**Hand-over after visit: series elastic linear actuator for a walking robot**

A university research group is building a two-legged walking robot and wants to control the force in each joint. It needs an electric push-pull actuator with a spring between drive and load. Each robot takes twelve, and they plan two robots a year: 24 units.

**Performance**
- 1,320 N peak and 565 N steady, pushing or pulling, in any attitude.
- 280 mm/s top speed; 90 W steady output from 48 V.
- 83 mm of travel between its own stops. The joints' rubber stops normally act first.
- About 315 N/mm between drive and load, with no dead zone and the same rate up to peak force.
- A force reading that resolves 10 N.
- It must survive the load being stopped dead at full speed.
- With power cut, the leg must be able to push it back.

**Space and mass**
- At most 310 mm long when retracted, with its own connectors.
- Rigid parts within a 70 x 70 mm section. Loose wiring may stand outside on one side.
- At most 1.3 kg. Amplifier and controller sit on the robot.

**What it meets**
- Motor end: two shoulder screws on one cross axis, 6 f9 shoulder, M4 thread, one from each side. They take the thrust.
- Front of the frame: an M4 thread on each side, for a bracket that only steadies it.
- Output: a push rod with a 7 h7 shank and a collar 10 mm in diameter and 3 mm long. On each side of the collar the shank has a flat 0.2 mm above its axis. It brings thrust only, no side load.

**Use**
Dry indoor laboratory. Students must be able to replace whatever reads the force with hand keys, leaving the drive assembled.

**Our side**
We are a small machine shop. We have no moulds or dies for this, and one fitter builds each unit at the bench.

# The design

## What the leg does to it

Three cases size the actuator: 1,320 N either way, 565 N held, and a foot that stops the load while the motor runs at 280 mm/s. The third is an energy case, so the springs must be chosen together with the rotor.

## Motor and screw within 70 mm

A motor beside the screw with a belt would put a 58 mm can next to a 61 mm frame, about 119 mm across against 70 allowed. So the motor sits on the screw's line, and the screw is its shaft, with no coupling.

A sliding screw of this lead has a slope of about 0.09, below a usual friction of 0.15, so it would lock with power off. A ball screw runs back. At 90% efficiency and 2 mm lead:

- peak: 1,320 x 0.002 / (2π x 0.9) = 0.47 Nm
- steady: 0.20 Nm
- speed: 280 / 2 = 140 rev/s, or 8,400 rpm

A 1 mm lead would need 16,800 rpm, and a 5 mm lead 1.17 Nm. The chosen frameless kit, 46 mm across with a 28 mm stack, gives 0.2 Nm steady, 0.6 Nm peak and 9,000 rpm.

## Four springs round the tubes that they push

The ball nut carries a flange that floats between two plates. Two carbon tubes join the plates to the output. One large spring on each side, round the screw, would bend each plate between those tubes: about 1,370 N on a 39 mm span, or up to 13 Nm. Four springs round the output tubes press right beside the tube clamps instead.

Any deflection works all four, so 4 x 79 = 316 N/mm. Peak force moves them 1,320 / 316 = 4.2 mm. Each is preloaded by 4.5 mm, so none comes loose before 1,420 N. With less than 4.2 mm, one pair would lift off and the rate would halve before peak.

The rotating parts have about 1.3e-5 kg m², so at 880 rad/s they hold 5.0 J. By the overload stops, 6.5 mm from centre, the springs have taken 6.4 J at 1,740 N.

The price is tilt. A 10% difference between two loaded springs is 69 N at 19.5 mm, or 1.3 Nm on the ball nut. Sets matched to 2% bring that to 0.3 Nm. Each spring is also ground to 31.75 to 32.0 mm free and reaches at least 75 N/mm, at the price of rejects.

## Reading 10 N

Motor current is a free signal, but the screw's 10% loss hides about 130 N. Spring deflection doesn't pass through the screw: 10 N is 0.032 mm. A strip potentiometer on the carriage faces a wiper on the flange. On 25 mm and 5 V, that is 6 mV.

## Thrust into the motor mount

An 11 mm hexagon on the screw is its thrust shoulder. It presses through a collar on a preloaded pair of 10 x 22 x 6 angular-contact bearings. They sit in a steel cup, because an aluminium seat 50 K warmer would open about 12 µm on them. Pulling loads the cup's flange against the mount. Pushing loads a clamp ring, whose four M2.5 screws hold 2,400 N against 1,740 N in overload.

With a free tip, the screw would overhang its thrust bearings by about 175 mm while turning at 8,400 rpm. A 6 x 17 x 6 bearing in the end mount steadies it. The bearing behind the rotor floats on a wave washer.

## Frame, carriage and travel

Two guide tubes, 42 mm apart, join motor mount and end mount. They also take the nut's torque: 0.47 Nm / 42 mm = 11 N on each of the flange's two bushings. All four tubes are 9.525 x 6.35 mm carbon fibre, 185 mm long. At peak the output pair carries 1,320 / 79 mm² = 17 MPa.

Front and rear springs may together be 2 x 0.25 = 0.5 mm short, so the front plate must settle by as much. Bonding would fix it for good; slit clamps let it be set and released. An M3 screw at 1.3 Nm holds a tube with 2,100 N if it grips along two lines (2,200 N x 1.6 lever x 2 x 0.3), against 870 N from a spring at the overload stop. That friction needs grip paste. It also needs a stronger screw: stainless A2-70 yields at 450 MPa x 5.03 mm² = 2,260 N, before any twist, so the model's M3 must become class 8.8 or better.

The carriage runs 36 mm back to the motor mount and 47 mm forward to the end mount. Its clamp bosses nest in the end mount's recessed sides, which saves 3 mm of length.

The output block takes the rod's collar in a pocket: 1,740 N on 20 mm² is 87 MPa. Two bars hold the rod down and carry no thrust.

## Made 24 a year

Mounts, flange, plates, sensor plate and output block are milled from 6061 aluminium, with related bores cut in one set-up. Slits come last, after the bores are true. Can and cap are turned from 6061; the can is then broached for the stator's key. The clamp ring is turned from 7075. The cup is turned C45; collar and sleeve are turned 303 stainless, and the sleeve's bearing journal is ground. Bushings are turned acetal. The clamp bars are sawn from round stock, and the small clamp for the sensor strip is laser-cut. Motor kit, screw, bearings, springs, tubes, potentiometer and connectors are bought.

## Wires that move and wires that don't

The three phase leads end at an M12 socket in the rear cap. A board behind the stator carries the Hall latches and feeds an M8 signal socket. Only the sensor lead moves. It lies in a groove in the rear plate under two washers, then hangs in a free loop, 133 mm of cable for a 110 mm span at full extension. It passes a clip on the can and ends in an M5 plug outside the cap.

## Building and opening it

Bearings, cup and clamp ring go into the motor mount first. The carriage is stacked on its tubes with free springs and slid on with the screw, and the rotor nut draws the screw home. The guides pass through the carriage into bonded sockets, and the end mount clamps on.

The ball screw sets the preload. With the rear plate against the mount, 4.5 more turns shorten the rear springs by 9 mm. The front plate is clamped where it rests on its free springs, and letting back shares the 9 mm. The same turns unload it for service. Stator, magnets, cap and output block follow.

## Against the brief

- **Peak 1,320 N:** met by the motor, 0.47 of 0.6 Nm. Clamp grip is to be tested. The ball nut's order names no static load rating; it must cover the 1,740 N of an overload.
- **Steady 565 N:** missed even lying flat, since 0.2 Nm gives just that and leaves nothing for drag in ball nut, bearings and bushings, still to be tested. Upright, the moving parts' weight takes about 3 N more. A longer motor stack with the same back-EMF is needed, sized from the measured drag; it adds length, mass and rotor energy.
- **280 mm/s:** to be tested. Back-EMF is 44 of 48 V, so this speed is for light loads. The ball nut's 8 mm x 8,400 rpm = 67,200 is above the 50,000 usual for rolled screws, so its maker must confirm it.
- **90 W:** met on torque and speed, 400 N at 225 mm/s. That takes 0.14 of 0.2 Nm, which leaves 0.06 Nm for drag, and back-EMF is 35 of 48 V. Motor temperature is to be tested.
- **83 mm travel:** met, 36 + 47. Springs 0.75 mm too long would take 1.5 mm of it. With none over 32.0 mm, nothing is lost.
- **315 N/mm, no dead zone:** the rate is met by a nominal set, 316 up to 1,420 N. Axial play in the ball nut would be a dead zone, so the nut is bought preloaded by oversize balls. That no play is left is to be tested, and the nut's drag counts against steady force and pushing back. A set a tenth soft would give 284 N/mm and lift off at 1,280 N, just short of peak. At 75 N/mm, the least allowed, lift-off comes at 4.5 x 300 = 1,350 N, and 0.1 mm less preload would use up that margin. Each unit is calibrated, which must show one rate up to 1,320 N both ways.
- **10 N resolution:** to be tested, with bushing friction and signal noise.
- **Stopped dead at full speed:** to be tested. A nominal set takes 6.4 J against the rotor's 5.0, provided that the amplifier stops driving. The loaded springs are then 11 mm short, 34% of their free length, which the spring maker must allow. A set 0.75 mm short and a tenth soft would take 4.6 J and leave the rest to the metal stops. The limits on length and rate raise that to 5.6 J, 0.6 J more than the present rotor holds. The longer rotor and the motor's push before cut-out must both fit in that, or the overload stops must move further apart. At what force the amplifier must cut out is to be worked out for each speed, as a slow push must still reach 1,320 N.
- **Pushed back without power:** to be tested. The screw runs back, but the rotor feels like 128 kg at the output, and a longer one like more. The group must say what force the leg may use.
- **310 mm retracted:** met, 282 mm, which leaves 28 mm for the longer motor.
- **70 x 70 mm:** met, 63 x 61 mm. The sensor loop stands outside, furthest when retracted, and the robot must leave it room.
- **1.3 kg:** met, about 1.15 kg, which leaves 150 g for the longer motor.
- **Shoulder screws, bracket threads and push rod:** met in size, with 6 mm sockets over M4, an M4 thread on each side and a 7 H7 seat. The sockets and the collar's 3 mm pocket still need tolerances, as play there would be a dead zone. The front M4 threads have no shoulder sockets and mustn't carry thrust.
- **Dry laboratory:** met, except against grit. The bearings at the tip and behind the rotor are shielded, and the thrust pair sits inside its cup. The screw is open, so grit is a risk, and the ball nut needs wipers, which aren't in the model yet.
- **Sensor replaced with hand keys:** met, with the carriage run forward so that a key reaches the lead's washers. Plate, strip and lead come off together, which bares the wiper's two M2 screws, then the force is calibrated again.
- **24 a year, no moulds or dies:** met, as made parts are cut from stock. One fitter can set the preload, with 0.5 Nm on the rotor nut.

One weak spot remains in repair: the guides are bonded, so a broken one costs the motor mount as well.

## Changes before release

The longer stack, the class 8.8 clamp screws, the ball nut's wipers and the tolerances for sockets and pocket aren't in the model that follows, and the lack of them holds up release.

design.py (build123d, millimetres) builds the pieces and their assembly, and ends with product, the parts list, where each made piece names the folder of its shop programs. Its other words: bodies: what moves as one, the first standing still; joins: how the copies of a body hold; joints: a tree, each at 0 in the pose drawn; stops: copies that meet at the end of a range; couples: gears, screws, belts and cables; springs: their two ends; cables: drawn only; order: each copy with the way it comes from, and how far; show: about six seconds of the product at work; stands: false if it is held, hung or bolted down; mounted: what a wall, door or bench holds; part_of: the larger machine; yearly: how many are made in a year; spec: the ratings, loads, sizes and flows of such a product; drives: what moves each axis; tools: tool points with their payload; unit: two parts of one bought reducer or screw; tolerances: datums, sizes and fits that matter, by piece. Part 1 of 2:

FILE: design.py
"""Series elastic linear actuator for a walking biped: 1,320 N, 280 mm/s, 83 mm between stops.

A frameless brushless motor turns a ball screw that is its own shaft. The nut's flange floats between
four die springs, which drive a carriage of two plates and two carbon tubes. A strip potentiometer
reads flange against carriage: 315 N for each millimetre.

Stations (..._X) lie along the screw, from the motor mount's face toward the motor. Pieces that sit on
the screw's line are built with their Z along it, X across and Y up; angles run from X toward Y.
"""
from math import acos, atan2, cos, degrees, radians, sin, sqrt

from build123d import *


# ---- Frame of four tubes
GUIDE_R, OUTPUT_R = 21, 19.5  # guide tubes above and below the screw, output tubes beside it
TUBE_D, TUBE_LENGTH = 9.525, 185  # 3/8 inch
TUBE_BORE = 6.35
CLAMP_BORE, SOCKET_D = 9.55, 9.7  # a close bore for a clamp or a pilot; a glue gap, 2.6 MPa at most at peak force
PILOT_LAND = 2  # a close land at each end of a guide's socket centres it, with the glue between them
FLANK = 24.4  # from the screw to the slanted flanks of end mount and plates
GUIDE_LOBE = FLANK - GUIDE_R * sin(radians(45))
OUTPUT_LOBE = FLANK - OUTPUT_R * sin(radians(45))
AXIS_HEIGHT = GUIDE_R + GUIDE_LOBE
SENSOR_SIDE, FAR_SIDE = 135, -45
GUIDES = [(0, GUIDE_R), (0, -GUIDE_R)]
OUTPUTS = [(OUTPUT_R, 0), (-OUTPUT_R, 0)]
LEAD_IN = 0.3
BUSH_SEAT, BUSH_PRESS, BUSH_BORE, BUSH_LENGTH = 14, 0.08, 9.68, 9.5  # pressed in, the bore closes to 9.6
BARB_D, BARB_Z, BARB_W, BARB_PLAY = 14.6, 1.6, 1.3, 0.1  # a barb keeps each bushing in when the acetal has crept

# ---- Metric screws: pitch, clearance hole, head diameter, key
PITCH = {2: 0.4, 2.5: 0.45, 3: 0.5, 4: 0.7}
CLEARANCE = {2: 2.4, 2.5: 2.9, 3: 3.4}
HEAD = {2: 3.8, 2.5: 4.5, 3: 5.5}
KEY = {2: 1.5, 2.5: 2, 3: 2.5}
SMALL, MEDIUM, CLAMP, PIVOT = 2, 2.5, 3, 4
PIVOT_DEPTH = 6.5
# Every screw, and the power socket, goes in with medium threadlocker.

SLIT, CLAMP_OFFSET, CLAMP_SPOT = 0.8, 7.4, 6
CLAMP_SCREW, CLAMP_THREAD = 10, 11

# ---- Ball screw 8 x 2
SCREW_D, SCREW_LEAD, JOURNAL_D = 8, 2, 6
JOURNAL_PLAY = 0.01  # g6: the screw slides through the rotor sleeve, and its tip floats in its bearing
NECK_D, NECK_X = 7, -9.5
HEXAGON_AF, HEXAGON_T, HEXAGON_X = 11, 4.5, -4.8  # one piece with the screw: its thrust shoulder, and its flats for a spanner
TIP_X = -171.7
NUT_D, NOSE_D, NOSE_PITCH, NOSE_LENGTH = 17, 14, 1, 8
TAIL_D, FLAT_DEPTH, FLAT_LENGTH = 4, 0.5, 6
ROTOR_NUT_AF, ROTOR_NUT_HEX, ROTOR_NUT_T = 10, 5.2, 7  # ISO 7040 M6

# ---- Die springs, 3/4 inch hole size: 79 N/mm each, preloaded by 4.5 mm (355 N)
SPRING_D, SPRING_FITTED, SPRING_PITCH = 19, 27.5, 4.6
SPRING_FREE, SPRING_RATE = 32, 79
SPRING_SHORTEST, SPRING_SOFTEST = 31.75, 75  # no spring is longer than SPRING_FREE, which keeps the travel; at 75 N/mm none comes loose before 1,350 N
MATCH_RATE, MATCH_FREE = 2, 0.1  # per cent and mm: the four are sorted by rate and end-ground together, so that they don't tilt the ball nut
STACK_PLAY = 1.5  # front and rear springs may together be 0.5 short, and the front plate is clamped where they let it; the rest is to spare
WIRE_WIDTH, WIRE_HEIGHT = 4.3, 3
# All four press up to 1,420 N; in an overload the loaded pair goes on alone, to 1,740 N and 3 mm short of solid.
# By then they hold 6.4 J (5.6 if as short and soft as allowed), so the rotor's 5 J at full speed is spent at 5.7 mm, before metal meets.
DEFLECTION = 6.5  # to the overload stops

# ---- Nut flange
CARRIAGE_X = -76
WEB, FLANGE_T, FLANGE_LOBE = 5, 14, 10
FLANGE_FLANK = FLANGE_LOBE + OUTPUT_R * sin(radians(45))
FORK_TOP, HORN, SPRING_POCKET, TUBE_PASS = 25.5, 21, 20.4, 10.2
FLANGE_X = CARRIAGE_X + WEB / 2 - FLANGE_T
NUT_LENGTH = SPRING_FITTED - DEFLECTION  # the nut's body is the rear overload stop
STOP_BOSS = NUT_LENGTH + WEB - FLANGE_T  # and this boss the front one
NOSE_THREAD, NUT_LOCK_Z, NUT_LOCK = 10, 10, 16
WIPER_NOTCH_W, WIPER_NOTCH_DEPTH, WIPER_SCREWS, WIPER_THREAD = 8, 4, 9, 5

# ---- Retaining plates
PLATE_T, CLAMP_BOSS, GUIDE_BOSS = 6.5, 3.5, 3
PLATE_HOLE, WAIST_R = 15, 6
PLATE_SLIT_END, PLATE_SCREW_SEAT, PLATE_SCREW_Z = 9, 24.3, 2.2
PLATE_REACH = WEB / 2 + SPRING_FITTED + PLATE_T
FRONT_PLATE_X, REAR_PLATE_X = CARRIAGE_X - PLATE_REACH, CARRIAGE_X + PLATE_REACH
REAR_HOLE = 13.5  # it passes the screw's hexagon, and leaves the ball nut 68 mm2 to land on
LIP_BORE = 7  # the output tubes bottom on a lip in the rear plate

# ---- End mount
END_X, END_T, END_BAND = -172.5, 12.5, 12.2
END_SLIT_END, END_SCREW_SEAT = 10, 25.3
TIP_BEARING = (JOURNAL_D, 17, 6)  # 606
TIP_RECESS = 2.5
TIP_SHOULDER_D, TIP_PRESS = 14, 0.02  # seat 17 N6, pressed with retaining compound, which keeps the bearing in when warm

# ---- Output block and its clamp bars
BLOCK_X, BLOCK_T, BLOCK_H, NOTCH_W = -226, 16, 16, 22
# The host's push rod or cable terminal has a 7 h7 shank with a 10 x 3 f7 collar, and a flat 0.2 above its axis on each side of that.
# The collar lies in a pocket between the bars and puts the thrust into the block (65 MPa). The flats lift the bars off the
# notch's floor, so the screws draw them down on the shank, with 1,000 N each against 190 N of lift, and carry no thrust.
SEAT_D = 7  # reamed H7: as the screws bend the block, the seat closes on the shank, which props it
THRUST_POCKET = (13, 3, 5.5)  # across, along and deep
BLOCK_SOCKET = 12
BAR_D, BAR_LENGTH, BAR_PITCH, BAR_SCREWS, BAR_SPOT = 6.35, 21.5, 9.6, 13, 4.8
BAR_CENTRE, BAR_SEAT = 2.8, 2  # axis and screw seats above the bar's flat
BAR_HOLE = 2.6  # close on the screws, which place the bars

# ---- Force sensor
SENSOR_W, SENSOR_T, SENSOR_SCREWS, SENSOR_THREAD = 21.5, 3, 10, 6
SENSOR_SCREW_X = PLATE_REACH - PLATE_T / 2
END_RELIEF = 0.3  # under the plate's front end, which passes over the end mount's flank if the spring stack is short
WINDOW_LENGTH, WINDOW_W, POT_END = 47, 13, 30
POT_LENGTH, POT_W, POT_T, POT_PLAY, POT_CORNER = 50, 15, 1.6, 0.1, 1.1
TAB_LENGTH, TAB_T, TERMINAL_X, TERMINAL_PITCH, TERMINAL_D = 9.5, 0.5, 28, 4.5, 1.3
TERMINAL_POST = 1.2
ADJUST_X, ADJUST_LENGTH, ADJUST_W = -23.3, 8.6, 2.8
STRIP_CLAMP = (8, 7, 3)  # it lies in a recess and butts on the strip's end, midway between the flange's reach and the front plate
WIPER_BLOCK = (13, WIPER_NOTCH_W - 0.2, 2)  # the flange's bed centres it, which keeps the fingers off the rear screw's head
# Wiper: two fingers on each track, 0.12 N/mm a pair. Play and tolerances change the press by 0.35 at worst,
# so a track bears 0.05 to 0.14 N, and the fingers' roots 330 MPa at most.
FINGER_REACH, FINGER_W, FINGER_SLIT, FINGER_T, TRACK_PITCH, WIPER_PRESS = 9, 0.5, 0.2, 0.15, 6, 0.8
WIPER_ROOT, WIPER_TOE = 4, (1, 0.5)

# ---- Sensor lead: it is laid in from the side all the way, so it comes off whole with the sensor plate
CABLE_D, CORE_D, CABLE_BEND, CORE_BEND = 2, 0.6, 6.5, 2
CORE_NOTCH, GROOVE_R, GROOVE_W, GROOVE_DEPTH = 5, 9.8, 2.5, 1.8  # in the rear plate's flank and outer face
KEEPER_D, KEEPER_T = 8, 0.8  # two washers squeeze the sheath by a tenth and take its pull
KEEPER_PLACES = ((14.5, -3.3), (-19, 3.3))  # along and across the groove's ends
CLIP_X, CLIP_ANGLE, CLIP_W, CLIP_WALL, CLIP_REACH = 24, 0, 5, 0.6, 5  # on the can, over 20 mm from the far pivot's axis

# ---- Motor mount
MOUNT_FLANK, MOUNT_CORNER, MOUNT_T = 24.2, 10.5, 14
MOTOR_D, RIM_T, MOTOR_END_X = 58, 5, 77
MOTOR_SCREW_R, SCALLOP_D, MOTOR_SPOT, MOTOR_SPOT_DEPTH = 26, 6, 5, 2.6
# The host's pivots are shoulder screws, 6 f9 x M4. A socket takes their shear and bending (150 MPa at peak force) off the thread.
MOUNT_PIVOT_X, PIVOT_SOCKET_D = 4.5, 6
PIVOT_SEAT = 20.5  # from the screw's line to the socket's floor
CUP_D, CUP_SCREW_R, CUP_SCREW_ANGLE = 28.5, 18, 25
SPIGOT, RECESS_D = 2, 42
GUIDE_SOCKET = END_X + TUBE_LENGTH

# ---- Thrust bearings and rotor
FIT = 0.04  # play of a spigot in its bore
THRUST_PRESS, TAIL_PRESS = 0.01, 0.005  # ground journals, m5 and k5
WHEEL_RELIEF_D, WHEEL_RELIEF_W = 9.6, 1  # the grinding wheel runs out here, at the sleeve's shoulder
THRUST_BEARING = (10, 22, 6)  # 7900, a pair back to back
THRUST_X, CUP_FLOOR, CUP_HOLE, CUP_FLANGE_D, RACE_CLEAR_D = 4, 2, 10.6, 41, 19
THRUST_END_X = THRUST_X + 2 * THRUST_BEARING[2]
RING_T = 3.5  # the ring stands off the cup, so its screws (0.3 Nm, 2,400 N in all) squeeze the outer rings
CLAMP_GAP = 0.75  # cup and sleeve end this far short of the pair, whose bearings may each be 0.25 narrow (ISO 492)
CUP_END_X = THRUST_END_X - CLAMP_GAP
COLLAR_NOSE_D, COLLAR_T, SHOULDER_D = 10, 1.5, 13.5
SLEEVE_X, SLEEVE_END_X, SET_SCREW_X = THRUST_X + CLAMP_GAP, 59.3, 23
ROTOR_D, ROTOR_BORE, ROTOR_LENGTH, MAGNET_T, POLES = 27, 12, 32, 2.5, 8
GLUE_GAP = 0.06

# ---- Stator, can and rear cap. A key clocks the stator in the can, and a dowel at each end clocks the can to mount and cap.
STATOR_D, STATOR_X, STACK, END_TURNS, AIR_GAP, SLOTS = 46, 27, 28, 4, 0.5, 12
CAN_X = MOUNT_T + RIM_T
CAN_LENGTH = MOTOR_END_X - CAN_X
CAN_BORE, CAN_THREAD = 44, 7
KEY_W, KEY_LENGTH, KEY_PLAY, KEY_ANGLE = 2, 20, 0.1, -30  # DIN 6885, behind a tooth
DOWEL_D, DOWEL_LENGTH, DOWEL_PROUD, DOWEL_HOLE, DOWEL_R = 2, 8, 3, 2.1, 25.5  # opposite the key
CAP_D, CAP_T, CAP_SCREW_R, CAP_SPOT = 56, 4, 24.6, 5
CAP_X = MOTOR_END_X - CAP_T
TAIL_BEARING = (TAIL_D, 13, 5)  # 624
TAIL_X, CAP_BOSS_D, CAP_BOSS, WAVE_GAP, CAP_RELIEF_D, CAP_RELIEF = 68, 17, 6, 0.8, 9, 1.5

# ---- Hall board and sockets
BOARD_D, BOARD_HOLE, BOARD_T, BOARD_SECTOR, STANDOFF = 43, 14, 1.6, (-62, 200), 10
BOARD_X = CAP_X - STANDOFF
STANDOFF_R, STANDOFF_ANGLES, BOARD_SCREW_HOLE = 17.5, (2, 92, 184), 2.7
HALL_R, HALL_ANGLES = 12, [KEY_ANGLE + (k + 0.5) * 360 / SLOTS for k in (4, 5, 6)]  # on slot centres, 120 electrical degrees apart
SOCKET_R, SIGNAL_ANGLE, POWER_ANGLE, HEADER_ANGLE = 15.3, 47, -105, -33
SIGNAL_D, POWER_D, SOCKET_PITCH, SIGNAL_HOLE = 8, 12, 1, 8.2  # IEC 61076-2 M8 and M12
POWER_PIN_R, POWER_CUPS = 2.6, 3.5
HEADER_D, HEADER_PITCH, HEADER_HOLE, HEADER_PROUD = 5, 0.5, 5.2, 7  # IEC 61076-2-105 M5, 3 poles
PLUG_D, PLUG_GRIP, PLUG_ELBOW, PLUG_BOOT = 6.5, 3.5, 11.5, 11

EXTEND = FRONT_PLATE_X - CLAMP_BOSS - (END_X + BUSH_LENGTH)
RETRACT = -(REAR_PLATE_X + CLAMP_BOSS)
UP = (Align.CENTER, Align.CENTER, Align.MIN)
DOWN = (Align.CENTER, Align.CENTER, Align.MAX)


def polar(r, angle):
    return r * cos(radians(angle)), r * sin(radians(angle))


def circle_of(r, start):
    """Four places, a quarter turn apart."""
    return [polar(r, start + 90 * k) for k in range(4)]


def face_at(z, way=1):
    """A face square to Z that looks along it (1) or against it (-1)."""
    return Plane((0, 0, z), x_dir=(1, 0, 0), z_dir=(0, 0, way))


def flank_at(distance, angle, z=0):
    """A face that looks outward at this angle; its X runs along the screw."""
    return Plane((*polar(distance, angle), z), x_dir=(0, 0, 1), z_dir=(*polar(1, angle), 0))


def seats(points, z, way):
    return Locations(*[Plane((x, y, z), x_dir=(1, 0, 0), z_dir=(0, 0, way)) for x, y in points])


def bore(d, depth):
    """A hole with a lead-in, down from the current places."""
    Cylinder(d / 2, depth, align=DOWN, mode=Mode.SUBTRACT)
    Cone(d / 2, d / 2 + LEAD_IN, LEAD_IN, align=DOWN, mode=Mode.SUBTRACT)


def bushing_seat(depth):
    """A reamed seat, with the groove for the bushing's barb."""
    bore(BUSH_SEAT, depth)
    with Locations((0, 0, BARB_PLAY - BARB_Z)):
        hole(BARB_D + 2 * BARB_PLAY, BARB_W + 2 * BARB_PLAY)


def hole(d, depth):
    Cylinder(d / 2, depth, align=DOWN, mode=Mode.SUBTRACT)


def drill_depth(d, thread):
    return thread + 2.5 * PITCH[d]


def tapped(d, thread):
    """A blind thread and the core hole under it."""
    hole(d, thread)
    hole(d - PITCH[d], drill_depth(d, thread))


def turned(*points):
    """A body of revolution about Z, from (diameter, z) corners."""
    with BuildSketch(Plane.XZ) as section:
        Polygon(*[(d / 2, z) for d, z in points], align=None)
    revolve(section.sketch, Axis.Z)


def diamond(flank, guide_lobe, output_lobe):
    """Four slanted flanks, joined by round lobes."""
    with BuildSketch() as outline:
        Rectangle(2 * flank, 2 * flank, rotation=45)
        fillet([v for v in outline.vertices() if abs(v.Y) < 1], output_lobe)
        if guide_lobe:
            fillet([v for v in outline.vertices() if abs(v.X) < 1], guide_lobe)
    return outline.sketch


# ---------------------------------------------------------------- frame
def mount_outline():
    with BuildSketch() as outline:
        add(diamond(MOUNT_FLANK, MOUNT_CORNER, MOUNT_CORNER))
        with Locations(*circle_of(MOTOR_SCREW_R, 45)):
            Circle(SCALLOP_D / 2, mode=Mode.SUBTRACT)
    return outline.sketch


DOWEL = polar(DOWEL_R, KEY_ANGLE + 180)


def make_motor_mount():
    with BuildPart() as mount:
        extrude(mount_outline(), MOUNT_T)
        # Round rim, and the spigot that centres the can
        spigot, top = STATOR_D - FIT, CAN_X + SPIGOT
        turned((RECESS_D, MOUNT_T), (MOTOR_D, MOUNT_T), (MOTOR_D, CAN_X), (spigot, CAN_X), (spigot, top - LEAD_IN),
               (spigot - 2 * LEAD_IN, top), (RECESS_D + 2 * LEAD_IN, top), (RECESS_D, top - LEAD_IN))
        with Locations(face_at(MOUNT_T)):
            bore(CUP_D, MOUNT_T)
        with seats(GUIDES, 0, -1):
            bore(CLAMP_BORE, GUIDE_SOCKET)
        with seats(GUIDES, PILOT_LAND, -1):
            hole(SOCKET_D, GUIDE_SOCKET - 2 * PILOT_LAND)
        with seats(circle_of(CUP_SCREW_R, CUP_SCREW_ANGLE), 0, -1):
            hole(MEDIUM, MOUNT_T)
        with seats(circle_of(MOTOR_SCREW_R, 45), MOUNT_T, -1):
            hole(MOTOR_SPOT, MOTOR_SPOT_DEPTH)
            hole(CLEARANCE[MEDIUM], RIM_T)
        # Sockets and threads for the host's pivots, in two of the scallops
        for side in (SENSOR_SIDE, FAR_SIDE):
            with Locations(flank_at(MOUNT_FLANK, side, MOUNT_PIVOT_X)):
                hole(PIVOT_SOCKET_D, MOUNT_FLANK - PIVOT_SEAT)
                hole(PIVOT, MOUNT_FLANK)
        with seats([DOWEL], CAN_X, 1):
            hole(DOWEL_HOLE, DOWEL_PROUD + 0.5)
    return mount.part


def make_end_mount():
    with BuildPart() as mount:
        extrude(diamond(FLANK, GUIDE_LOBE, OUTPUT_LOBE), END_T)
        # The front plate's clamp bosses nest in this band
        with Locations((0, 0, BUSH_LENGTH)):
            Box(4 * FLANK, 2 * END_BAND, END_T, align=UP, mode=Mode.SUBTRACT)
        with seats(OUTPUTS, 0, -1):
            bushing_seat(END_T)
        with seats(GUIDES, END_T, 1):
            bore(CLAMP_BORE, END_T)
        with Locations(face_at(0, -1)):
            bore(TIP_BEARING[1] - TIP_PRESS, TIP_RECESS + TIP_BEARING[2])
            hole(TIP_SHOULDER_D, END_T)
        # A slit clamp on each guide; the lower one is the upper one turned half round
        for s in (1, -1):
            with Locations((s * (END_SLIT_END - FLANK), s * GUIDE_R, 0)):
                Box(2 * FLANK, SLIT, END_T, align=UP, mode=Mode.SUBTRACT)
            with Locations(Plane((-s * CLAMP_OFFSET, s * END_SCREW_SEAT, END_T / 2), z_dir=(0, s, 0))):
                Cylinder(CLAMP_SPOT / 2, FLANK, align=UP, mode=Mode.SUBTRACT)
                hole(CLEARANCE[CLAMP], END_SCREW_SEAT - GUIDE_R)
                tapped(CLAMP, CLAMP_THREAD)
        for side in (SENSOR_SIDE, FAR_SIDE):
            with Locations(flank_at(FLANK, side, END_T / 2)):
                tapped(PIVOT, PIVOT_DEPTH)
    return mount.part


def make_tube():
    with BuildPart() as tube:
        Cylinder(TUBE_D / 2, TUBE_LENGTH, align=UP)
        chamfer(tube.edges().filter_by(GeomType.CIRCLE), LEAD_IN)
        Cylinder(TUBE_BORE / 2, TUBE_LENGTH, align=UP, mode=Mode.SUBTRACT)
    return tube.part


def make_bushing():
    """It goes in along Z, the barb's ramp first."""
    seat, c = BUSH_SEAT + BUSH_PRESS, LEAD_IN
    with BuildPart() as bush:
        turned((BUSH_BORE + 2 * c, 0), (seat - 2 * c, 0), (seat, c), (seat, BARB_Z), (BARB_D, BARB_Z), (BARB_D, BARB_Z + c),
               (seat, BARB_Z + BARB_W), (seat, BUSH_LENGTH - c), (seat - 2 * c, BUSH_LENGTH), (BUSH_BORE + 2 * c, BUSH_LENGTH),
               (BUSH_BORE, BUSH_LENGTH - c), (BUSH_BORE, c))
    return bush.part


# ---------------------------------------------------------------- motor
def make_bearing_cup():
    body, seat, c = CUP_D - FIT, THRUST_BEARING[1], LEAD_IN
    with BuildPart() as cup:
        turned((CUP_HOLE, 0), (body - 2 * c, 0), (body, c), (body, MOUNT_T), (CUP_FLANGE_D, MOUNT_T),
               (CUP_FLANGE_D, CUP_END_X), (seat + 2 * c, CUP_END_X), (seat, CUP_END_X - c), (seat, THRUST_X),
               (RACE_CLEAR_D, THRUST_X), (RACE_CLEAR_D, CUP_FLOOR), (CUP_HOLE, CUP_FLOOR))
        with seats(circle_of(CUP_SCREW_R, CUP_SCREW_ANGLE), CUP_END_X, 1):
            hole(CLEARANCE[MEDIUM], CUP_END_X - MOUNT_T)
    return cup.part


RING_D = RECESS_D - 0.2


def make_clamp_ring():
    with BuildPart() as ring:
        Cylinder(RING_D / 2, RING_T, align=UP)
        chamfer(ring.edges().filter_by(GeomType.CIRCLE), LEAD_IN)
        with Locations(face_at(RING_T)):
            hole(RACE_CLEAR_D, RING_T)
        with seats(circle_of(CUP_SCREW_R, CUP_SCREW_ANGLE), RING_T, 1):
            hole(CLEARANCE[MEDIUM], RING_T)
    return ring.part


COLLAR_X = HEXAGON_X + HEXAGON_T
COLLAR_LENGTH = THRUST_X - COLLAR_X
SLEEVE_BORE = JOURNAL_D


def make_bearing_collar():
    step, c = COLLAR_LENGTH - COLLAR_T, LEAD_IN
    with BuildPart() as collar:
        turned((SLEEVE_BORE + 2 * c, 0), (COLLAR_NOSE_D - 2 * c, 0), (COLLAR_NOSE_D, c), (COLLAR_NOSE_D, step), (SHOULDER_D, step),
               (SHOULDER_D, COLLAR_LENGTH), (SLEEVE_BORE, COLLAR_LENGTH), (SLEEVE_BORE, c))
    return collar.part


SLEEVE_LENGTH = SLEEVE_END_X - SLEEVE_X


def make_rotor_sleeve():
    journal, seat, c = THRUST_BEARING[0] + THRUST_PRESS, ROTOR_BORE - GLUE_GAP, LEAD_IN
    front, rear = THRUST_END_X - SLEEVE_X, STATOR_X - SLEEVE_X
    with BuildPart() as sleeve:
        turned((SLEEVE_BORE + 2 * c, 0), (journal - 2 * c, 0), (journal, c), (journal, front - WHEEL_RELIEF_W),
               (WHEEL_RELIEF_D, front - WHEEL_RELIEF_W), (WHEEL_RELIEF_D, front), (SHOULDER_D, front),
               (SHOULDER_D, rear), (seat, rear), (seat, SLEEVE_LENGTH - c), (seat - 2 * c, SLEEVE_LENGTH),
               (SLEEVE_BORE, SLEEVE_LENGTH), (SLEEVE_BORE, c))
        with Locations(flank_at(SHOULDER_D / 2, 90, SET_SCREW_X - SLEEVE_X)):
            hole(CLAMP, SHOULDER_D / 2)
    return sleeve.part


STATOR_SEAT = STATOR_X + STACK - CAN_X
KEYWAY_TOP = (STATOR_D + KEY_W) / 2
CAP_SCREWS = circle_of(CAP_SCREW_R, -KEY_ANGLE)
CAN_SCREWS = circle_of(MOTOR_SCREW_R, 45 - KEY_ANGLE)
DOWEL_DEPTH = DOWEL_LENGTH - DOWEL_PROUD
CLIP_SEAT = flank_at(MOTOR_D / 2, CLIP_ANGLE - KEY_ANGLE, CLIP_X - CAN_X)


def make_motor_can():
    """Its keyway lies along X."""
    c, floor = LEAD_IN, CAN_LENGTH - CAP_T
    with BuildPart() as can:
        turned((STATOR_D + 2 * c, 0), (MOTOR_D, 0), (MOTOR_D, CAN_LENGTH - c), (MOTOR_D - 2 * c, CAN_LENGTH),
               (CAP_D + 2 * c, CAN_LENGTH), (CAP_D, CAN_LENGTH - c), (CAP_D, floor), (CAN_BORE, floor),
               (CAN_BORE, STATOR_SEAT), (STATOR_D, STATOR_SEAT), (STATOR_D, c))
        Box(KEYWAY_TOP, KEY_W, floor, align=(Align.MIN, Align.CENTER, Align.MIN), mode=Mode.SUBTRACT)
        with seats(CAN_SCREWS, 0, -1):
            tapped(MEDIUM, CAN_THREAD)
        with seats(CAP_SCREWS, floor, 1):
            tapped(MEDIUM, CAN_THREAD)
        for z, way in ((0, -1), (floor, 1)):
            with seats([(-DOWEL_R, 0)], z, way):
                hole(DOWEL_D, DOWEL_DEPTH)
        with Locations(CLIP_SEAT):
            hole(SMALL, MOTOR_D / 2)
    return can.part


STANDOFFS = [polar(STANDOFF_R, a) for a in STANDOFF_ANGLES]
TAIL_SEAT = TAIL_X + TAIL_BEARING[2] + WAVE_GAP - CAP_X


def make_rear_cap():
    rim, seat, c = CAP_D - FIT, TAIL_BEARING[1], LEAD_IN
    with BuildPart() as cap:
        turned((0, CAP_T), (rim, CAP_T), (rim, c), (rim - 2 * c, 0), (CAP_BOSS_D, 0), (CAP_BOSS_D, -CAP_BOSS),
               (seat + 2 * c, -CAP_BOSS), (seat, c - CAP_BOSS), (seat, TAIL_SEAT), (CAP_RELIEF_D, TAIL_SEAT),
               (CAP_RELIEF_D, CAP_RELIEF), (0, CAP_RELIEF))
        with seats(circle_of(CAP_SCREW_R, 0), CAP_T, 1):
            hole(CAP_SPOT, MEDIUM)
            hole(CLEARANCE[MEDIUM], CAP_T)
        with seats(STANDOFFS, CAP_T, 1):
            hole(MEDIUM, CAP_T)
        with seats([polar(SOCKET_R, SIGNAL_ANGLE)], CAP_T, 1):
            hole(SIGNAL_HOLE, CAP_T)
        with seats([polar(SOCKET_R, POWER_ANGLE)], CAP_T, 1):
            hole(POWER_D, CAP_T)
        with seats([polar(SOCKET_R, HEADER_ANGLE)], CAP_T, 1):
            hole(HEADER_HOLE, CAP_T)
        with seats([DOWEL], CAP_T, 1):
            hole(DOWEL_HOLE, CAP_T)
    return cap.part


def make_hall_board():
    """Its top, with the Hall latches, faces the rotor, so its angles run the other way. The phase leads pass in the open sector."""
    start, end = -BOARD_SECTOR[1], -BOARD_SECTOR[0]
    with BuildPart() as board:
        with BuildSketch():
            Circle(BOARD_D / 2)
            Circle(BOARD_HOLE / 2, mode=Mode.SUBTRACT)
            Polygon((0, 0), polar(BOARD_D, end), polar(BOARD_D, (start + end) / 2 + 180), polar(BOARD_D, start), align=None, mode=Mode.SUBTRACT)
            with Locations(*[(x, -y) for x, y in STANDOFFS]):
                Circle(BOARD_SCREW_HOLE / 2, mode=Mode.SUBTRACT)
        extrude(amount=BOARD_T)
    return board.part


# ---------------------------------------------------------------- nut flange and carriage
def flange_outline():
    with BuildSketch() as outline:
        add(diamond(FLANGE_FLANK, 0, FLANGE_LOBE))
        Rectangle(4 * FLANGE_FLANK, 2 * FORK_TOP, mode=Mode.INTERSECT)
    return outline.sketch


def spring_pockets():
    with BuildSketch() as pockets:
        with Locations(*OUTPUTS):
            Circle(SPRING_POCKET / 2)
        with GridLocations(2 * (HORN + FLANGE_LOBE), 0, 2, 1):
            Rectangle(2 * FLANGE_LOBE, 2 * FORK_TOP)
    return pockets.sketch


WIPER_FLOOR = FLANGE_FLANK - WIPER_NOTCH_DEPTH


def make_nut_flange():
    with BuildPart() as flange:
        extrude(flange_outline(), FLANGE_T)
        # Pockets for the front springs leave the web
        extrude(spring_pockets(), FLANGE_T - WEB, mode=Mode.SUBTRACT)
        Cylinder(NUT_D / 2, STOP_BOSS, align=DOWN)
        with seats(OUTPUTS, FLANGE_T, 1):
            bore(TUBE_PASS, WEB)
        # Open forks hold the guide bushings
        with seats(GUIDES, 0, -1):
            bushing_seat(FLANGE_T)
        with Locations(face_at(FLANGE_T)):
            hole(NOSE_D, NOSE_THREAD)
            hole(NOSE_D - NOSE_PITCH, FLANGE_T + STOP_BOSS)
        # A set screw keeps the ball nut from unscrewing
        with Locations(flank_at(FLANGE_FLANK, FAR_SIDE, NUT_LOCK_Z)):
            hole(CLAMP, FLANGE_FLANK)
        # Bed and threads for the wiper
        with Locations(flank_at(WIPER_FLOOR, SENSOR_SIDE, FLANGE_T / 2)):
            Box(FLANGE_T, WIPER_NOTCH_W, 2 * WIPER_NOTCH_DEPTH, align=UP, mode=Mode.SUBTRACT)
            with GridLocations(WIPER_SCREWS, 0, 2, 1):
                tapped(SMALL, WIPER_THREAD)
    return flange.part


def plate_outline():
    """Full flanks under the sensor and opposite it; waists where the slits open."""
    output, guide = Vector(OUTPUT_R, 0), Vector(0, GUIDE_R)
    span, to_output, to_guide = guide - output, OUTPUT_LOBE + WAIST_R, GUIDE_LOBE + WAIST_R
    swing = degrees(acos((to_output ** 2 + span.length ** 2 - to_guide ** 2) / (2 * to_output * span.length)))
    waist = output + span.normalized().rotate(Axis.Z, -swing) * to_output
    near, far = Vector(polar(1, SENSOR_SIDE)), Vector(polar(1, FAR_SIDE))
    with BuildSketch() as outline:
        with BuildLine():
            for s in (1, -1):
                flank = Line(s * (far * GUIDE_LOBE - guide), s * (output + far * OUTPUT_LOBE))
                lobe = TangentArc(flank @ 1, s * (output + (waist - output).normalized() * OUTPUT_LOBE), tangent=flank % 1)
                hollow = TangentArc(lobe @ 1, s * (guide + (waist - guide).normalized() * GUIDE_LOBE), tangent=lobe % 1)
                TangentArc(hollow @ 1, s * (guide + near * GUIDE_LOBE), tangent=hollow % 1)
        make_face()
    return outline.sketch


def groove_path():
    """The sensor lead's way from the sensor's flank, half round the screw and out at the far flank, as (along, across) the sensor side."""
    turn = sqrt((GROOVE_R + CABLE_BEND) ** 2 - CABLE_BEND ** 2)
    share = GROOVE_R / (GROOVE_R + CABLE_BEND)
    with BuildLine() as path:
        first = Line((FLANK, 0), (turn, 0))
        into = TangentArc(first @ 1, (turn * share, CABLE_BEND * share), tangent=(-1, 0))
        around = ThreePointArc(into @ 1, (0, GROOVE_R), (-turn * share, CABLE_BEND * share))
        out = TangentArc(around @ 1, (-turn, 0), tangent=around % 1)
        Line(out @ 1, (-FLANK - GROOVE_W, 0))
    return path.wire().rotate(Axis.Z, SENSOR_SIDE)


TUBE_X = BLOCK_X + BLOCK_T - BLOCK_SOCKET
LIP_T = REAR_PLATE_X + CLAMP_BOSS - (TUBE_X + TUBE_LENGTH)
KEEPERS = [tuple(Vector(p).rotate(Axis.Z, SENSOR_SIDE))[:2] for p in KEEPER_PLACES]


def retaining_plate(way, centre_hole, lip=0):
    """Z = 0 is the outer face; the springs lie toward way."""
    with BuildPart() as plate:
        extrude(plate_outline(), PLATE_T, dir=(0, 0, way))
        # Clamp bosses outside, bushing bosses inside
        with BuildSketch(), PolarLocations(OUTPUT_R, 2), Locations(Rot(0, 0, 180)):
            Circle(OUTPUT_LOBE)
        extrude(amount=-way * CLAMP_BOSS)
        with BuildSketch(Plane.XY.offset(way * PLATE_T)), PolarLocations(GUIDE_R, 2, 90), Locations(Rot(0, 0, 180)):
            Circle(GUIDE_LOBE)
        extrude(amount=way * GUIDE_BOSS)
        with seats(OUTPUTS, way * PLATE_T, way):
            bore(CLAMP_BORE, CLAMP_BOSS + PLATE_T - lip)
            if lip:
                hole(LIP_BORE, CLAMP_BOSS + PLATE_T)
        with seats(GUIDES, 0, -way):
            bushing_seat(PLATE_T + GUIDE_BOSS)
        with Locations(face_at(0, -way)):
            hole(centre_hole, PLATE_T)
        # A slit clamp on each output tube
        for s in (1, -1):
            with Locations((s * OUTPUT_R, s * (FLANK / 2 - PLATE_SLIT_END), 0)):
                Box(SLIT, FLANK, 4 * PLATE_T, mode=Mode.SUBTRACT)
            with Locations(Plane((s * PLATE_SCREW_SEAT, s * CLAMP_OFFSET, way * PLATE_SCREW_Z), z_dir=(s, 0, 0))):
                Cylinder(CLAMP_SPOT / 2, FLANK, align=UP, mode=Mode.SUBTRACT)
                hole(CLEARANCE[CLAMP], PLATE_SCREW_SEAT - OUTPUT_R)
                tapped(CLAMP, CLAMP_THREAD)
        with Locations(flank_at(FLANK, SENSOR_SIDE, way * PLATE_T / 2)), GridLocations(0, SENSOR_SCREWS, 1, 2):
            tapped(MEDIUM, SENSOR_THREAD)
    return plate.part


def make_front_plate():
    return retaining_plate(1, PLATE_HOLE)


def groove_outline():
    return Face(groove_path().offset_2d(GROOVE_W / 2))


def make_rear_plate():
    with BuildPart() as plate:
        add(retaining_plate(-1, REAR_HOLE, LIP_T))
        # The sensor lead comes through a notch under the sensor plate, and lies in a groove under two washers
        with seats([polar(FLANK, SENSOR_SIDE)], 0, 1):
            hole(CORE_NOTCH, PLATE_T)
        extrude(Pos(0, 0, -GROOVE_DEPTH) * groove_outline(), GROOVE_DEPTH + CLAMP_BOSS, dir=(0, 0, 1), mode=Mode.SUBTRACT)
        with seats(KEEPERS, 0, 1):
            hole(MEDIUM, PLATE_T)
    return plate.part


BAR_HOLES = [(y * BAR_SCREWS / 2, (BLOCK_T + x * BAR_PITCH) / 2) for x in (-1, 1) for y in (-1, 1)]


def make_output_block():
    with BuildPart() as block:
        with BuildSketch():
            SlotCenterToCenter(2 * OUTPUT_R, BLOCK_H)
            Rectangle(NOTCH_W, BLOCK_H, align=(Align.CENTER, Align.MIN), mode=Mode.SUBTRACT)
            Circle(SEAT_D / 2, mode=Mode.SUBTRACT)
        extrude(amount=BLOCK_T)
        with seats(OUTPUTS, BLOCK_T, 1):
            bore(SOCKET_D, BLOCK_SOCKET)
        with Locations(*[Plane((x, 0, z), z_dir=(0, 1, 0)) for x, z in BAR_HOLES]):
            hole(MEDIUM, BLOCK_H / 2)
        # Pocket for the collar of the host's rod
        with BuildSketch(Plane.XZ), Locations((0, BLOCK_T / 2)):
            SlotOverall(*THRUST_POCKET[:2])
        extrude(amount=THRUST_POCKET[2], mode=Mode.SUBTRACT)
    return block.part


def make_clamp_bar():
    """It lies along X; Z = 0 is its axis."""
    with BuildPart() as bar:
        Cylinder(BAR_D / 2, BAR_LENGTH, rotation=(0, 90, 0))
        with Locations((0, 0, -BAR_CENTRE)):
            Box(BAR_LENGTH, BAR_D, BAR_D, align=DOWN, mode=Mode.SUBTRACT)
        with Locations((0, 0, BAR_D / 2)), GridLocations(BAR_SCREWS, 0, 2, 1):
            hole(BAR_SPOT, BAR_D / 2 + BAR_CENTRE - BAR_SEAT)
            hole(BAR_HOLE, BAR_D)
    return bar.part


# ---------------------------------------------------------------- force sensor: X along the screw, Z outward
POT_X = POT_END - POT_LENGTH / 2
WINDOW_X = POT_END + POT_PLAY - WINDOW_LENGTH / 2
STRIP_CLAMP_AT = (POT_END - POT_LENGTH - STRIP_CLAMP[0] / 2, (POT_W - STRIP_CLAMP[1]) / 2)
STRIP_CLAMP_OFFSET = (STRIP_CLAMP_AT[0] - ADJUST_X, STRIP_CLAMP_AT[1] - SENSOR_SCREWS / 2)


def strip_bed():
    """The potentiometer's bed, and at its front end the recess in which the strip clamp slides against it."""
    with BuildSketch() as bed:
        with Locations((POT_X, 0)):
            RectangleRounded(POT_LENGTH + 2 * POT_PLAY, POT_W + 2 * POT_PLAY, POT_CORNER)
        with Locations((STRIP_CLAMP_AT[0] + POT_CORNER, STRIP_CLAMP_AT[1])):
            RectangleRounded(STRIP_CLAMP[0] + 3 * POT_CORNER, STRIP_CLAMP[1] + 2 * POT_PLAY, POT_CORNER)
    return bed.sketch


def make_sensor_plate():
    with BuildPart() as plate:
        with BuildSketch():
            Rectangle(2 * PLATE_REACH, SENSOR_W)
            for y in (SENSOR_SCREWS / 2, -SENSOR_SCREWS / 2):
                with Locations((SENSOR_SCREW_X, y)):
                    Circle(CLEARANCE[MEDIUM] / 2, mode=Mode.SUBTRACT)
                # Open slots take up the length of the spring stack
                with Locations((-PLATE_REACH, y)):
                    SlotCenterToCenter(PLATE_T + 2 * STACK_PLAY, CLEARANCE[MEDIUM], mode=Mode.SUBTRACT)
                with Locations((ADJUST_X, y)):
                    SlotOverall(ADJUST_LENGTH, ADJUST_W, mode=Mode.SUBTRACT)
            with Locations((WINDOW_X, 0)):
                RectangleRounded(WINDOW_LENGTH, WINDOW_W, POT_CORNER, mode=Mode.SUBTRACT)
        extrude(amount=SENSOR_T)
        # The potentiometer lies in its bed with the track inward
        extrude(strip_bed(), POT_T, mode=Mode.SUBTRACT)
        with Locations((-PLATE_REACH, 0)):
            Box(2 * STACK_PLAY, SENSOR_W, END_RELIEF, align=UP, mode=Mode.SUBTRACT)
    return plate.part


def make_strip_clamp():
    """It holds the potentiometer against the rear end of its bed; the origin is its thread's mouth."""
    with BuildPart() as clamp:
        with BuildSketch(), Locations(STRIP_CLAMP_OFFSET):
            RectangleRounded(*STRIP_CLAMP[:2], 1)
        extrude(amount=-STRIP_CLAMP[2])
        hole(SMALL, STRIP_CLAMP[2])
    return clamp.part


# ---------------------------------------------------------------- bought parts
def make_potentiometer():
    with BuildPart() as strip:
        with BuildSketch():
            with Locations((POT_X, 0)):
                RectangleRounded(POT_LENGTH, POT_W, POT_CORNER)
            with Locations((TERMINAL_X, 0)), GridLocations(0, TERMINAL_PITCH, 1, 3):
                Circle(TERMINAL_D / 2, mode=Mode.SUBTRACT)
        extrude(amount=POT_T)
    return strip.part


def make_terminal_board():
    with BuildPart() as board:
        with BuildSketch():
            with Locations((POT_END - TAB_LENGTH / 2, 0)):
                RectangleRounded(TAB_LENGTH, WINDOW_W - 4 * POT_PLAY, POT_CORNER)
            with Locations((TERMINAL_X, 0)), GridLocations(0, TERMINAL_PITCH, 1, 3):
                Circle(TERMINAL_D / 2, mode=Mode.SUBTRACT)
        extrude(amount=TAB_T)
    return board.part


def make_terminal():
    with BuildPart() as terminal:
        with Locations((0, 0, -TERMINAL_POST)):
            Cylinder(TERMINAL_D / 2, TERMINAL_POST + POT_T + TAB_T + 0.1, align=UP)
    return terminal.part


def make_wiper_block():
    with BuildPart() as block:
        Box(*WIPER_BLOCK, align=UP)
        with Locations((0, 0, WIPER_BLOCK[2])), GridLocations(WIPER_SCREWS, 0, 2, 1):
            hole(CLEARANCE[SMALL], WIPER_BLOCK[2])
    return block.part


def make_wiper_spring():
    """A comb that bridges the resistive track and the collector track; its fingers pass on both sides of the rear screw."""
    rise, root, width = FLANK + WIPER_PRESS - WIPER_FLOOR - WIPER_BLOCK[2] - FINGER_T / 2, WIPER_ROOT / 2, TRACK_PITCH + 2 * FINGER_W + FINGER_SLIT
    crown = root + FINGER_REACH
    with BuildPart() as leaf:
        with BuildSketch(Plane.XZ):
            with BuildLine():
                FilletPolyline((-root, FINGER_T / 2), (root, FINGER_T / 2), (crown, rise), (crown + WIPER_TOE[0], rise - WIPER_TOE[1]), radius=FINGER_W)
                offset(amount=FINGER_T / 2, kind=Kind.INTERSECTION)
            make_face()
        extrude(amount=width / 2, both=True)
        with BuildSketch(), Locations((root + FINGER_REACH, 0)):
            Rectangle(2 * FINGER_REACH, TRACK_PITCH - 2 * FINGER_W - FINGER_SLIT)
            with GridLocations(0, TRACK_PITCH, 1, 2):
                Rectangle(2 * FINGER_REACH, FINGER_SLIT)
        extrude(amount=2 * rise, mode=Mode.SUBTRACT)
    return leaf.part


def make_die_spring():
    """Oval wire, ends ground, at its fitted length."""
    # The closed end turns have the pitch of the rest
    mean = (SPRING_D - WIRE_WIDTH) / 2
    with BuildPart() as spring:
        with BuildLine():
            coil = Helix(SPRING_PITCH, SPRING_FITTED + 2 * SPRING_PITCH, mean, center=(0, 0, -SPRING_PITCH))
        with BuildSketch(Plane(coil @ 0, x_dir=(1, 0, 0), z_dir=(0, 1, 0))):
            Ellipse(WIRE_WIDTH / 2, WIRE_HEIGHT / 2)
        sweep(path=coil, is_frenet=True)
        Box(2 * SPRING_D, 2 * SPRING_D, SPRING_FITTED, align=UP, mode=Mode.INTERSECT)
    return spring.part


def make_ball_screw():
    """Z is the station. The ball track is left plain."""
    c, track, tail_end = LEAD_IN, END_X + BUSH_LENGTH, TAIL_X + TAIL_BEARING[2] + 0.5
    journal = JOURNAL_D - JOURNAL_PLAY
    with BuildPart() as screw:
        turned((0, TIP_X), (journal - 1.2, TIP_X), (journal, TIP_X + 0.6), (journal, track), (SCREW_D - 1, track),
               (SCREW_D, track + 0.5), (SCREW_D, NECK_X - 0.5), (NECK_D, NECK_X), (NECK_D, COLLAR_X),
               (journal, COLLAR_X), (journal, SLEEVE_END_X - 2), (JOURNAL_D, SLEEVE_END_X - 2),
               (JOURNAL_D, TAIL_X - c), (JOURNAL_D - 2 * c, TAIL_X),
               (TAIL_D + TAIL_PRESS, TAIL_X), (TAIL_D + TAIL_PRESS, tail_end - c), (TAIL_D - 2 * c, tail_end), (0, tail_end))
        with Locations(Pos(0, 0, HEXAGON_X) * Rot(0, 0, 30)):
            add(make_hex_nut(NECK_D, HEXAGON_AF, HEXAGON_T))
        with Locations(flank_at(JOURNAL_D / 2 - FLAT_DEPTH, 90, SET_SCREW_X)):
            Box(FLAT_LENGTH, JOURNAL_D, 1, align=UP, mode=Mode.SUBTRACT)
    return screw.part


def make_ball_nut():
    with BuildPart() as nut:
        inner, c = SCREW_D + 0.1, LEAD_IN
        turned((inner, -NOSE_LENGTH), (NOSE_D - 1, -NOSE_LENGTH), (NOSE_D, 0.5 - NOSE_LENGTH), (NOSE_D, 0), (NUT_D, 0),
               (NUT_D, NUT_LENGTH - c), (NUT_D - 2 * c, NUT_LENGTH), (inner, NUT_LENGTH))
        # Holes for a pin spanner
        with Locations(*[flank_at(NUT_D / 2, a, 4) for a in (45, 225)]):
            hole(2.5, 2)
    return nut.part


TOOTH_W, YOKE, SHOE = 3.4, 2.8, 1.2
STATOR_BORE = ROTOR_D + 2 * AIR_GAP


def stator_slots():
    with BuildSketch() as slots:
        Circle(STATOR_D / 2 - YOKE)
        Circle(STATOR_BORE / 2 + SHOE, mode=Mode.SUBTRACT)
        with PolarLocations(STATOR_D / 4, SLOTS):
            Rectangle(STATOR_D / 2, TOOTH_W, mode=Mode.SUBTRACT)
    return slots.sketch


def make_stator():
    with BuildPart() as stack:
        with BuildSketch():
            Circle((STATOR_D - GLUE_GAP) / 2)
            Circle(STATOR_BORE / 2, mode=Mode.SUBTRACT)
            add(stator_slots(), mode=Mode.SUBTRACT)
            with PolarLocations(STATOR_BORE / 2 + SHOE / 2, SLOTS, 180 / SLOTS):
                Rectangle(2 * SHOE, 1.5, mode=Mode.SUBTRACT)
            # The kit's locating groove, behind the first tooth of phase A
            with Locations((KEYWAY_TOP - KEY_W / 2, 0)):
                Rectangle(KEY_W + 2 * KEY_PLAY, KEY_W + FIT, mode=Mode.SUBTRACT)
        extrude(amount=STACK)
    return stack.part


def make_stator_key():
    with BuildPart() as key:
        with BuildSketch(Plane.YZ), Locations((0, KEY_LENGTH / 2)):
            SlotOverall(KEY_LENGTH, KEY_W, rotation=90)
        extrude(amount=-KEY_W)
    return key.part


def make_dowel():
    with BuildPart() as dowel:
        Cylinder(DOWEL_D / 2, DOWEL_LENGTH, align=UP)
        chamfer(dowel.edges().filter_by(GeomType.CIRCLE), DOWEL_D / 10)
    return dowel.part


def make_winding():
    outer, inner = STATOR_D / 2 - YOKE + 0.8, STATOR_BORE / 2 + SHOE - 0.6
    with BuildPart() as copper:
        for z, way in ((0, -1), (STACK, 1)):
            with BuildSketch(face_at(z, way)):
                Circle(outer)
                Circle(inner, mode=Mode.SUBTRACT)
            extrude(amount=END_TURNS)
        ends = copper.edges().filter_by(GeomType.CIRCLE).group_by(Axis.Z)
        fillet(ends[0] + ends[-1], 1.5)
        extrude(stator_slots(), STACK)
    return copper.part


def make_rotor():
    with BuildPart() as rotor:
        with BuildSketch():
            Circle(ROTOR_D / 2)
            with PolarLocations(ROTOR_D / 2, POLES):
                Rectangle(2 * MAGNET_T, 1.2, mode=Mode.SUBTRACT)
            Circle(ROTOR_BORE / 2, mode=Mode.SUBTRACT)
        extrude(amount=ROTOR_LENGTH)
    return rotor.part


def ring(inner, outer, width):
    with BuildPart() as part:
        Cylinder(outer / 2, width, align=UP)
        Cylinder(inner / 2, width, align=UP, mode=Mode.SUBTRACT)
    return part.part


def raceway(bearing):
    """Diameters of the inner ring's shoulder, the balls' circle and a ball."""
    bore_d, outer_d, _ = bearing
    section = outer_d - bore_d
    return bore_d + 0.3 * section, bore_d + 0.48 * section, 0.28 * section


def make_inner_ring(bearing):
    shoulder, circle, ball = raceway(bearing)
    with BuildPart() as part:
        add(ring(bearing[0], shoulder, bearing[2]))
        with Locations((0, 0, bearing[2] / 2)):
            Torus(circle / 2, ball / 2 + 0.03, mode=Mode.SUBTRACT)
    return part.part


def make_outer_ring(bearing):
    # It carries the cage, any shields, and the row of balls as one ring
    shoulder, circle, ball = raceway(bearing)
    with BuildPart() as part:
        add(ring(shoulder + 0.1, bearing[1], bearing[2]))
        with Locations((0, 0, bearing[2] / 2)):
            Torus(circle / 2, ball / 2)
    return part.part


def make_wave_washer():
    # A flat ring of its working height; it is 1.5 high when free
    return ring(TAIL_BEARING[1] - 2.8, TAIL_BEARING[1] - 0.3, WAVE_GAP)


def make_hex_nut(d, across, height):
    with BuildPart() as nut:
        with BuildSketch():
            RegularPolygon(across / 2, 6, major_radius=False)
        extrude(amount=height)
        edge = across * 0.06
        with BuildSketch(Plane.XZ):
            Polygon((d / 2, 0), (across / 2 - 0.1, 0), (across * 0.6, edge), (across * 0.6, height - edge),
                    (across / 2 - 0.1, height), (d / 2, height), align=None)
        revolve(axis=Axis.Z, mode=Mode.INTERSECT)
    return nut.part


def make_rotor_nut():
    """Its crown holds the nylon insert."""
    with BuildPart() as nut:
        add(make_hex_nut(JOURNAL_D, ROTOR_NUT_AF, ROTOR_NUT_HEX))
        turned((JOURNAL_D, ROTOR_NUT_HEX), (9.4, ROTOR_NUT_HEX), (8, ROTOR_NUT_T), (JOURNAL_D, ROTOR_NUT_T))
    return nut.part


def key_socket(across, z, depth):
    with BuildSketch(Plane.XY.offset(z)) as hexagon:
        RegularPolygon(across / 2, 6, major_radius=False)
    extrude(hexagon.sketch, -depth, mode=Mode.SUBTRACT)

def make_cap_screw(d, length):
    with BuildPart() as screw:
        turned((0, -length), (0.76 * d, -length), (d, 0.12 * d - length), (d, 0), (HEAD[d], 0), (HEAD[d], 0.9 * d), (HEAD[d] - 0.16 * d, d), (0, d))
        key_socket(KEY[d], d, 0.55 * d)
    return screw.part


def make_button_screw(length):
    with BuildPart() as screw:
        turned((0, -length), (1.9, -length), (MEDIUM, 0.3 - length), (MEDIUM, 0), (4.7, 0), (4.7, 0.2), (4.3, 0.6), (2, 1.4), (0, 1.4))
        key_socket(1.5, 1.4, 1)
    return screw.part


def make_set_screw(length):
    with BuildPart() as screw:
        turned((0, -length), (2.3, -length), (CLAMP, 0.4 - length), (CLAMP, 0), (0, 0))
        key_socket(1.5, 0, 1.5)
    return screw.part


def make_standoff():
    with BuildPart() as post:
        with BuildSketch():
            RegularPolygon(2, 6, major_radius=False)
        extrude(amount=-STANDOFF)
        Cylinder(MEDIUM / 2, CAP_T, align=UP)
        with Locations(face_at(-STANDOFF, -1)):
            hole(MEDIUM, 6)
    return post.part


def make_power_socket():
    """Z = 0 is the cap's outer face."""
    with BuildPart() as socket:
        with BuildSketch():
            RegularPolygon(7, 6, major_radius=False)
        extrude(amount=3)
        turned((0, -CAP_T), (POWER_D, -CAP_T), (POWER_D, 12.5), (POWER_D - 1, 13), (8.4, 13), (8.4, 4), (0, 4))
        with PolarLocations(POWER_PIN_R, 4):
            Cylinder(0.75, 11, align=UP)
            Cylinder(1, CAP_T + POWER_CUPS, align=DOWN)
        with Locations((*polar(4.2, 45), 4)):
            Cylinder(0.8, 8, align=UP)
    return socket.part


def make_signal_socket():
    """Z = 0 is the board; its collar bears on the inside of the cap."""
    top = STANDOFF + CAP_T + 11
    with BuildPart() as socket:
        turned((0, 0), (9, 0), (9, STANDOFF - 3), (11, STANDOFF - 3), (11, STANDOFF), (SIGNAL_D, STANDOFF), (SIGNAL_D, top - 0.4),
               (SIGNAL_D - 0.8, top), (5.6, top), (5.6, top - 6), (0, top - 6))
        with Locations((0, 0, top - 6)):
            Cylinder(0.3, 5, align=UP)
            with PolarLocations(1.7, 7):
                Cylinder(0.3, 5, align=UP)
            with Locations(polar(2.8, 180)):
                Cylinder(0.5, 5.5, align=UP)
    return socket.part


def make_sensor_header():
    """Z = 0 is the board; its collar bears on the inside of the cap."""
    top = STANDOFF + CAP_T + HEADER_PROUD
    with BuildPart() as header:
        turned((0, 0), (5.5, 0), (5.5, STANDOFF - 2), (7, STANDOFF - 2), (7, STANDOFF), (HEADER_D, STANDOFF), (HEADER_D, top - LEAD_IN),
               (HEADER_D - 2 * LEAD_IN, top), (3.4, top), (3.4, top - 4), (0, top - 4))
        with Locations((0, 0, top - 4)):
            with PolarLocations(0.85, 3):
                Cylinder(0.25, 3, align=UP)
            with Locations(polar(1.7, 180)):
                Cylinder(0.35, 3.5, align=UP)
    return header.part


def make_sensor_plug():
    """Z = 0 is the cap's outer face; the lead leaves along X."""
    # Its coupling ring is drawn in one with its body
    mouth, top = HEADER_PROUD - PLUG_GRIP, PLUG_ELBOW + PLUG_D / 2
    with BuildPart() as plug:
        turned((HEADER_D, mouth), (PLUG_D, mouth), (PLUG_D, HEADER_PROUD + 1), (PLUG_D - 1, HEADER_PROUD + 1), (PLUG_D - 1, top - 0.5),
               (PLUG_D - 2, top), (0, top), (0, HEADER_PROUD), (HEADER_D, HEADER_PROUD))
        with Locations(Plane.YZ.shift_origin((0, 0, PLUG_ELBOW))):
            Cone(PLUG_D / 2 - 1, CABLE_D / 2 + 0.6, PLUG_BOOT, align=UP)
    return plug.part


CLIP_RISE = CABLE_D / 2 + CLIP_WALL


def make_cable_clip():
    """The origin is under its screw; the cable runs along X."""
    with BuildPart() as clip:
        with BuildSketch(Plane.YZ):
            with Locations((CLIP_REACH, CLIP_RISE)):
                Circle(CLIP_RISE)
            with Locations((-2.5, 0)):
                Rectangle(CLIP_REACH + 2.5, 2 * CLIP_WALL, align=(Align.MIN, Align.MIN))
            with Locations((CLIP_REACH, CLIP_RISE)):
                Circle(CABLE_D / 2, mode=Mode.SUBTRACT)
        extrude(amount=CLIP_W / 2, both=True)
        with Locations((0, 0, 2 * CLIP_WALL)):
            hole(CLEARANCE[SMALL], 2 * CLIP_WALL)
    return clip.part


# ---------------------------------------------------------------- places
def at(x, across=0, up=0, turn=0):
    """On the screw's line, with Z toward the motor."""
    return Plane((x, across, AXIS_HEIGHT + up), x_dir=(0, 1, 0), z_dir=(1, 0, 0)).location * Rot(0, 0, turn)


def on_flank(x, distance, angle, sideways=0):
    """With Z outward and X toward the motor."""
    return at(x) * flank_at(distance, angle).location * Pos(0, sideways)


def point(x, across=0, up=0):
    return [round(x, 3), round(across, 3), round(AXIS_HEIGHT + up, 3)]


def heading(along, across=0, up=0):
    return [along, round(across, 4), round(up, 4)]


FLIP = Rot(180, 0, 0)
WIPER_X = FLANGE_X + FLANGE_T / 2
SPRING_STARTS = (CARRIAGE_X - WEB / 2 - SPRING_FITTED, CARRIAGE_X + WEB / 2)
SET_SCREW = 4
CLIP = on_flank(CLIP_X, MOTOR_D / 2, CLIP_ANGLE)
CLIP_EYE = (CLIP * Pos(0, CLIP_REACH, CLIP_RISE)).position
ALONG_CAN, HEADER = Vector(CLIP_EYE.Y, CLIP_EYE.Z - AXIS_HEIGHT), Vector(polar(SOCKET_R, HEADER_ANGLE))
PLUG_ANGLE = degrees(atan2(ALONG_CAN.Y - HEADER.Y, ALONG_CAN.X - HEADER.X))
BAR_STATIONS = [BLOCK_X + (BLOCK_T + s * BAR_PITCH) / 2 for s in (-1, 1)]

if __name__ == "__main__":
    tube, bushing, spring, bar = make_tube(), make_bushing(), make_die_spring(), make_clamp_bar()
    clamp_screw, screw_8, screw_6 = make_cap_screw(CLAMP, CLAMP_SCREW), make_cap_screw(MEDIUM, 8), make_cap_screw(SMALL, 6)
    screw_10, cap_screw, button_screw, screw_5 = make_cap_screw(MEDIUM, 10), make_cap_screw(MEDIUM, 6), make_button_screw(6), make_cap_screw(SMALL, 5)
    dowel, keeper = make_dowel(), ring(MEDIUM + 0.2, KEEPER_D, KEEPER_T)
    thrust_inner, thrust_outer, standoff, terminal = make_inner_ring(THRUST_BEARING), make_outer_ring(THRUST_BEARING), make_standoff(), make_terminal()
    sensor = on_flank(CARRIAGE_X, FLANK, SENSOR_SIDE)
    wiper = on_flank(WIPER_X, WIPER_FLOOR, SENSOR_SIDE)
    assembly = Compound(children=[
        at(0) * make_motor_mount(),  # Motor mount-1
        at(0) * make_bearing_cup(),  # Bearing cup-1
        *[at(THRUST_X + k * THRUST_BEARING[2]) * thrust_outer for k in range(2)],  # Thrust outer ring
        *[at(THRUST_X + k * THRUST_BEARING[2]) * thrust_inner for k in range(2)],  # Thrust inner ring
        at(THRUST_END_X) * make_clamp_ring(),  # Clamp ring-1
        *[at(THRUST_END_X + RING_T, *p) * screw_10 for p in circle_of(CUP_SCREW_R, CUP_SCREW_ANGLE)],  # Cup screw
        at(COLLAR_X) * make_bearing_collar(),  # Bearing collar-1
        at(SLEEVE_X) * make_rotor_sleeve(),  # Rotor sleeve-1
        at(STATOR_X) * make_rotor(),  # Rotor-1
        at(0) * make_ball_screw(),  # Ball screw-1
        at(SLEEVE_END_X) * make_rotor_nut(),  # Rotor nut-1
        on_flank(SET_SCREW_X, JOURNAL_D / 2 - FLAT_DEPTH + SET_SCREW, 90) * make_set_screw(SET_SCREW),  # Set screw-1
        at(CAN_X, turn=KEY_ANGLE) * make_motor_can(),  # Motor can-1
        *[at(x, *DOWEL) * dowel for x in (CAN_X - DOWEL_PROUD, CAP_X - DOWEL_DEPTH)],  # Dowel
        at(STATOR_X, *polar(KEYWAY_TOP, KEY_ANGLE), turn=KEY_ANGLE) * make_stator_key(),  # Stator key-1
        at(STATOR_X, turn=KEY_ANGLE) * make_stator(),  # Stator-1
        at(STATOR_X, turn=KEY_ANGLE) * make_winding(),  # Stator winding-1
        *[at(MOUNT_T + MOTOR_SPOT_DEPTH, *p) * FLIP * screw_8 for p in circle_of(MOTOR_SCREW_R, 45)],  # Motor screw
        at(TAIL_X) * make_outer_ring(TAIL_BEARING),  # Tail outer ring-1
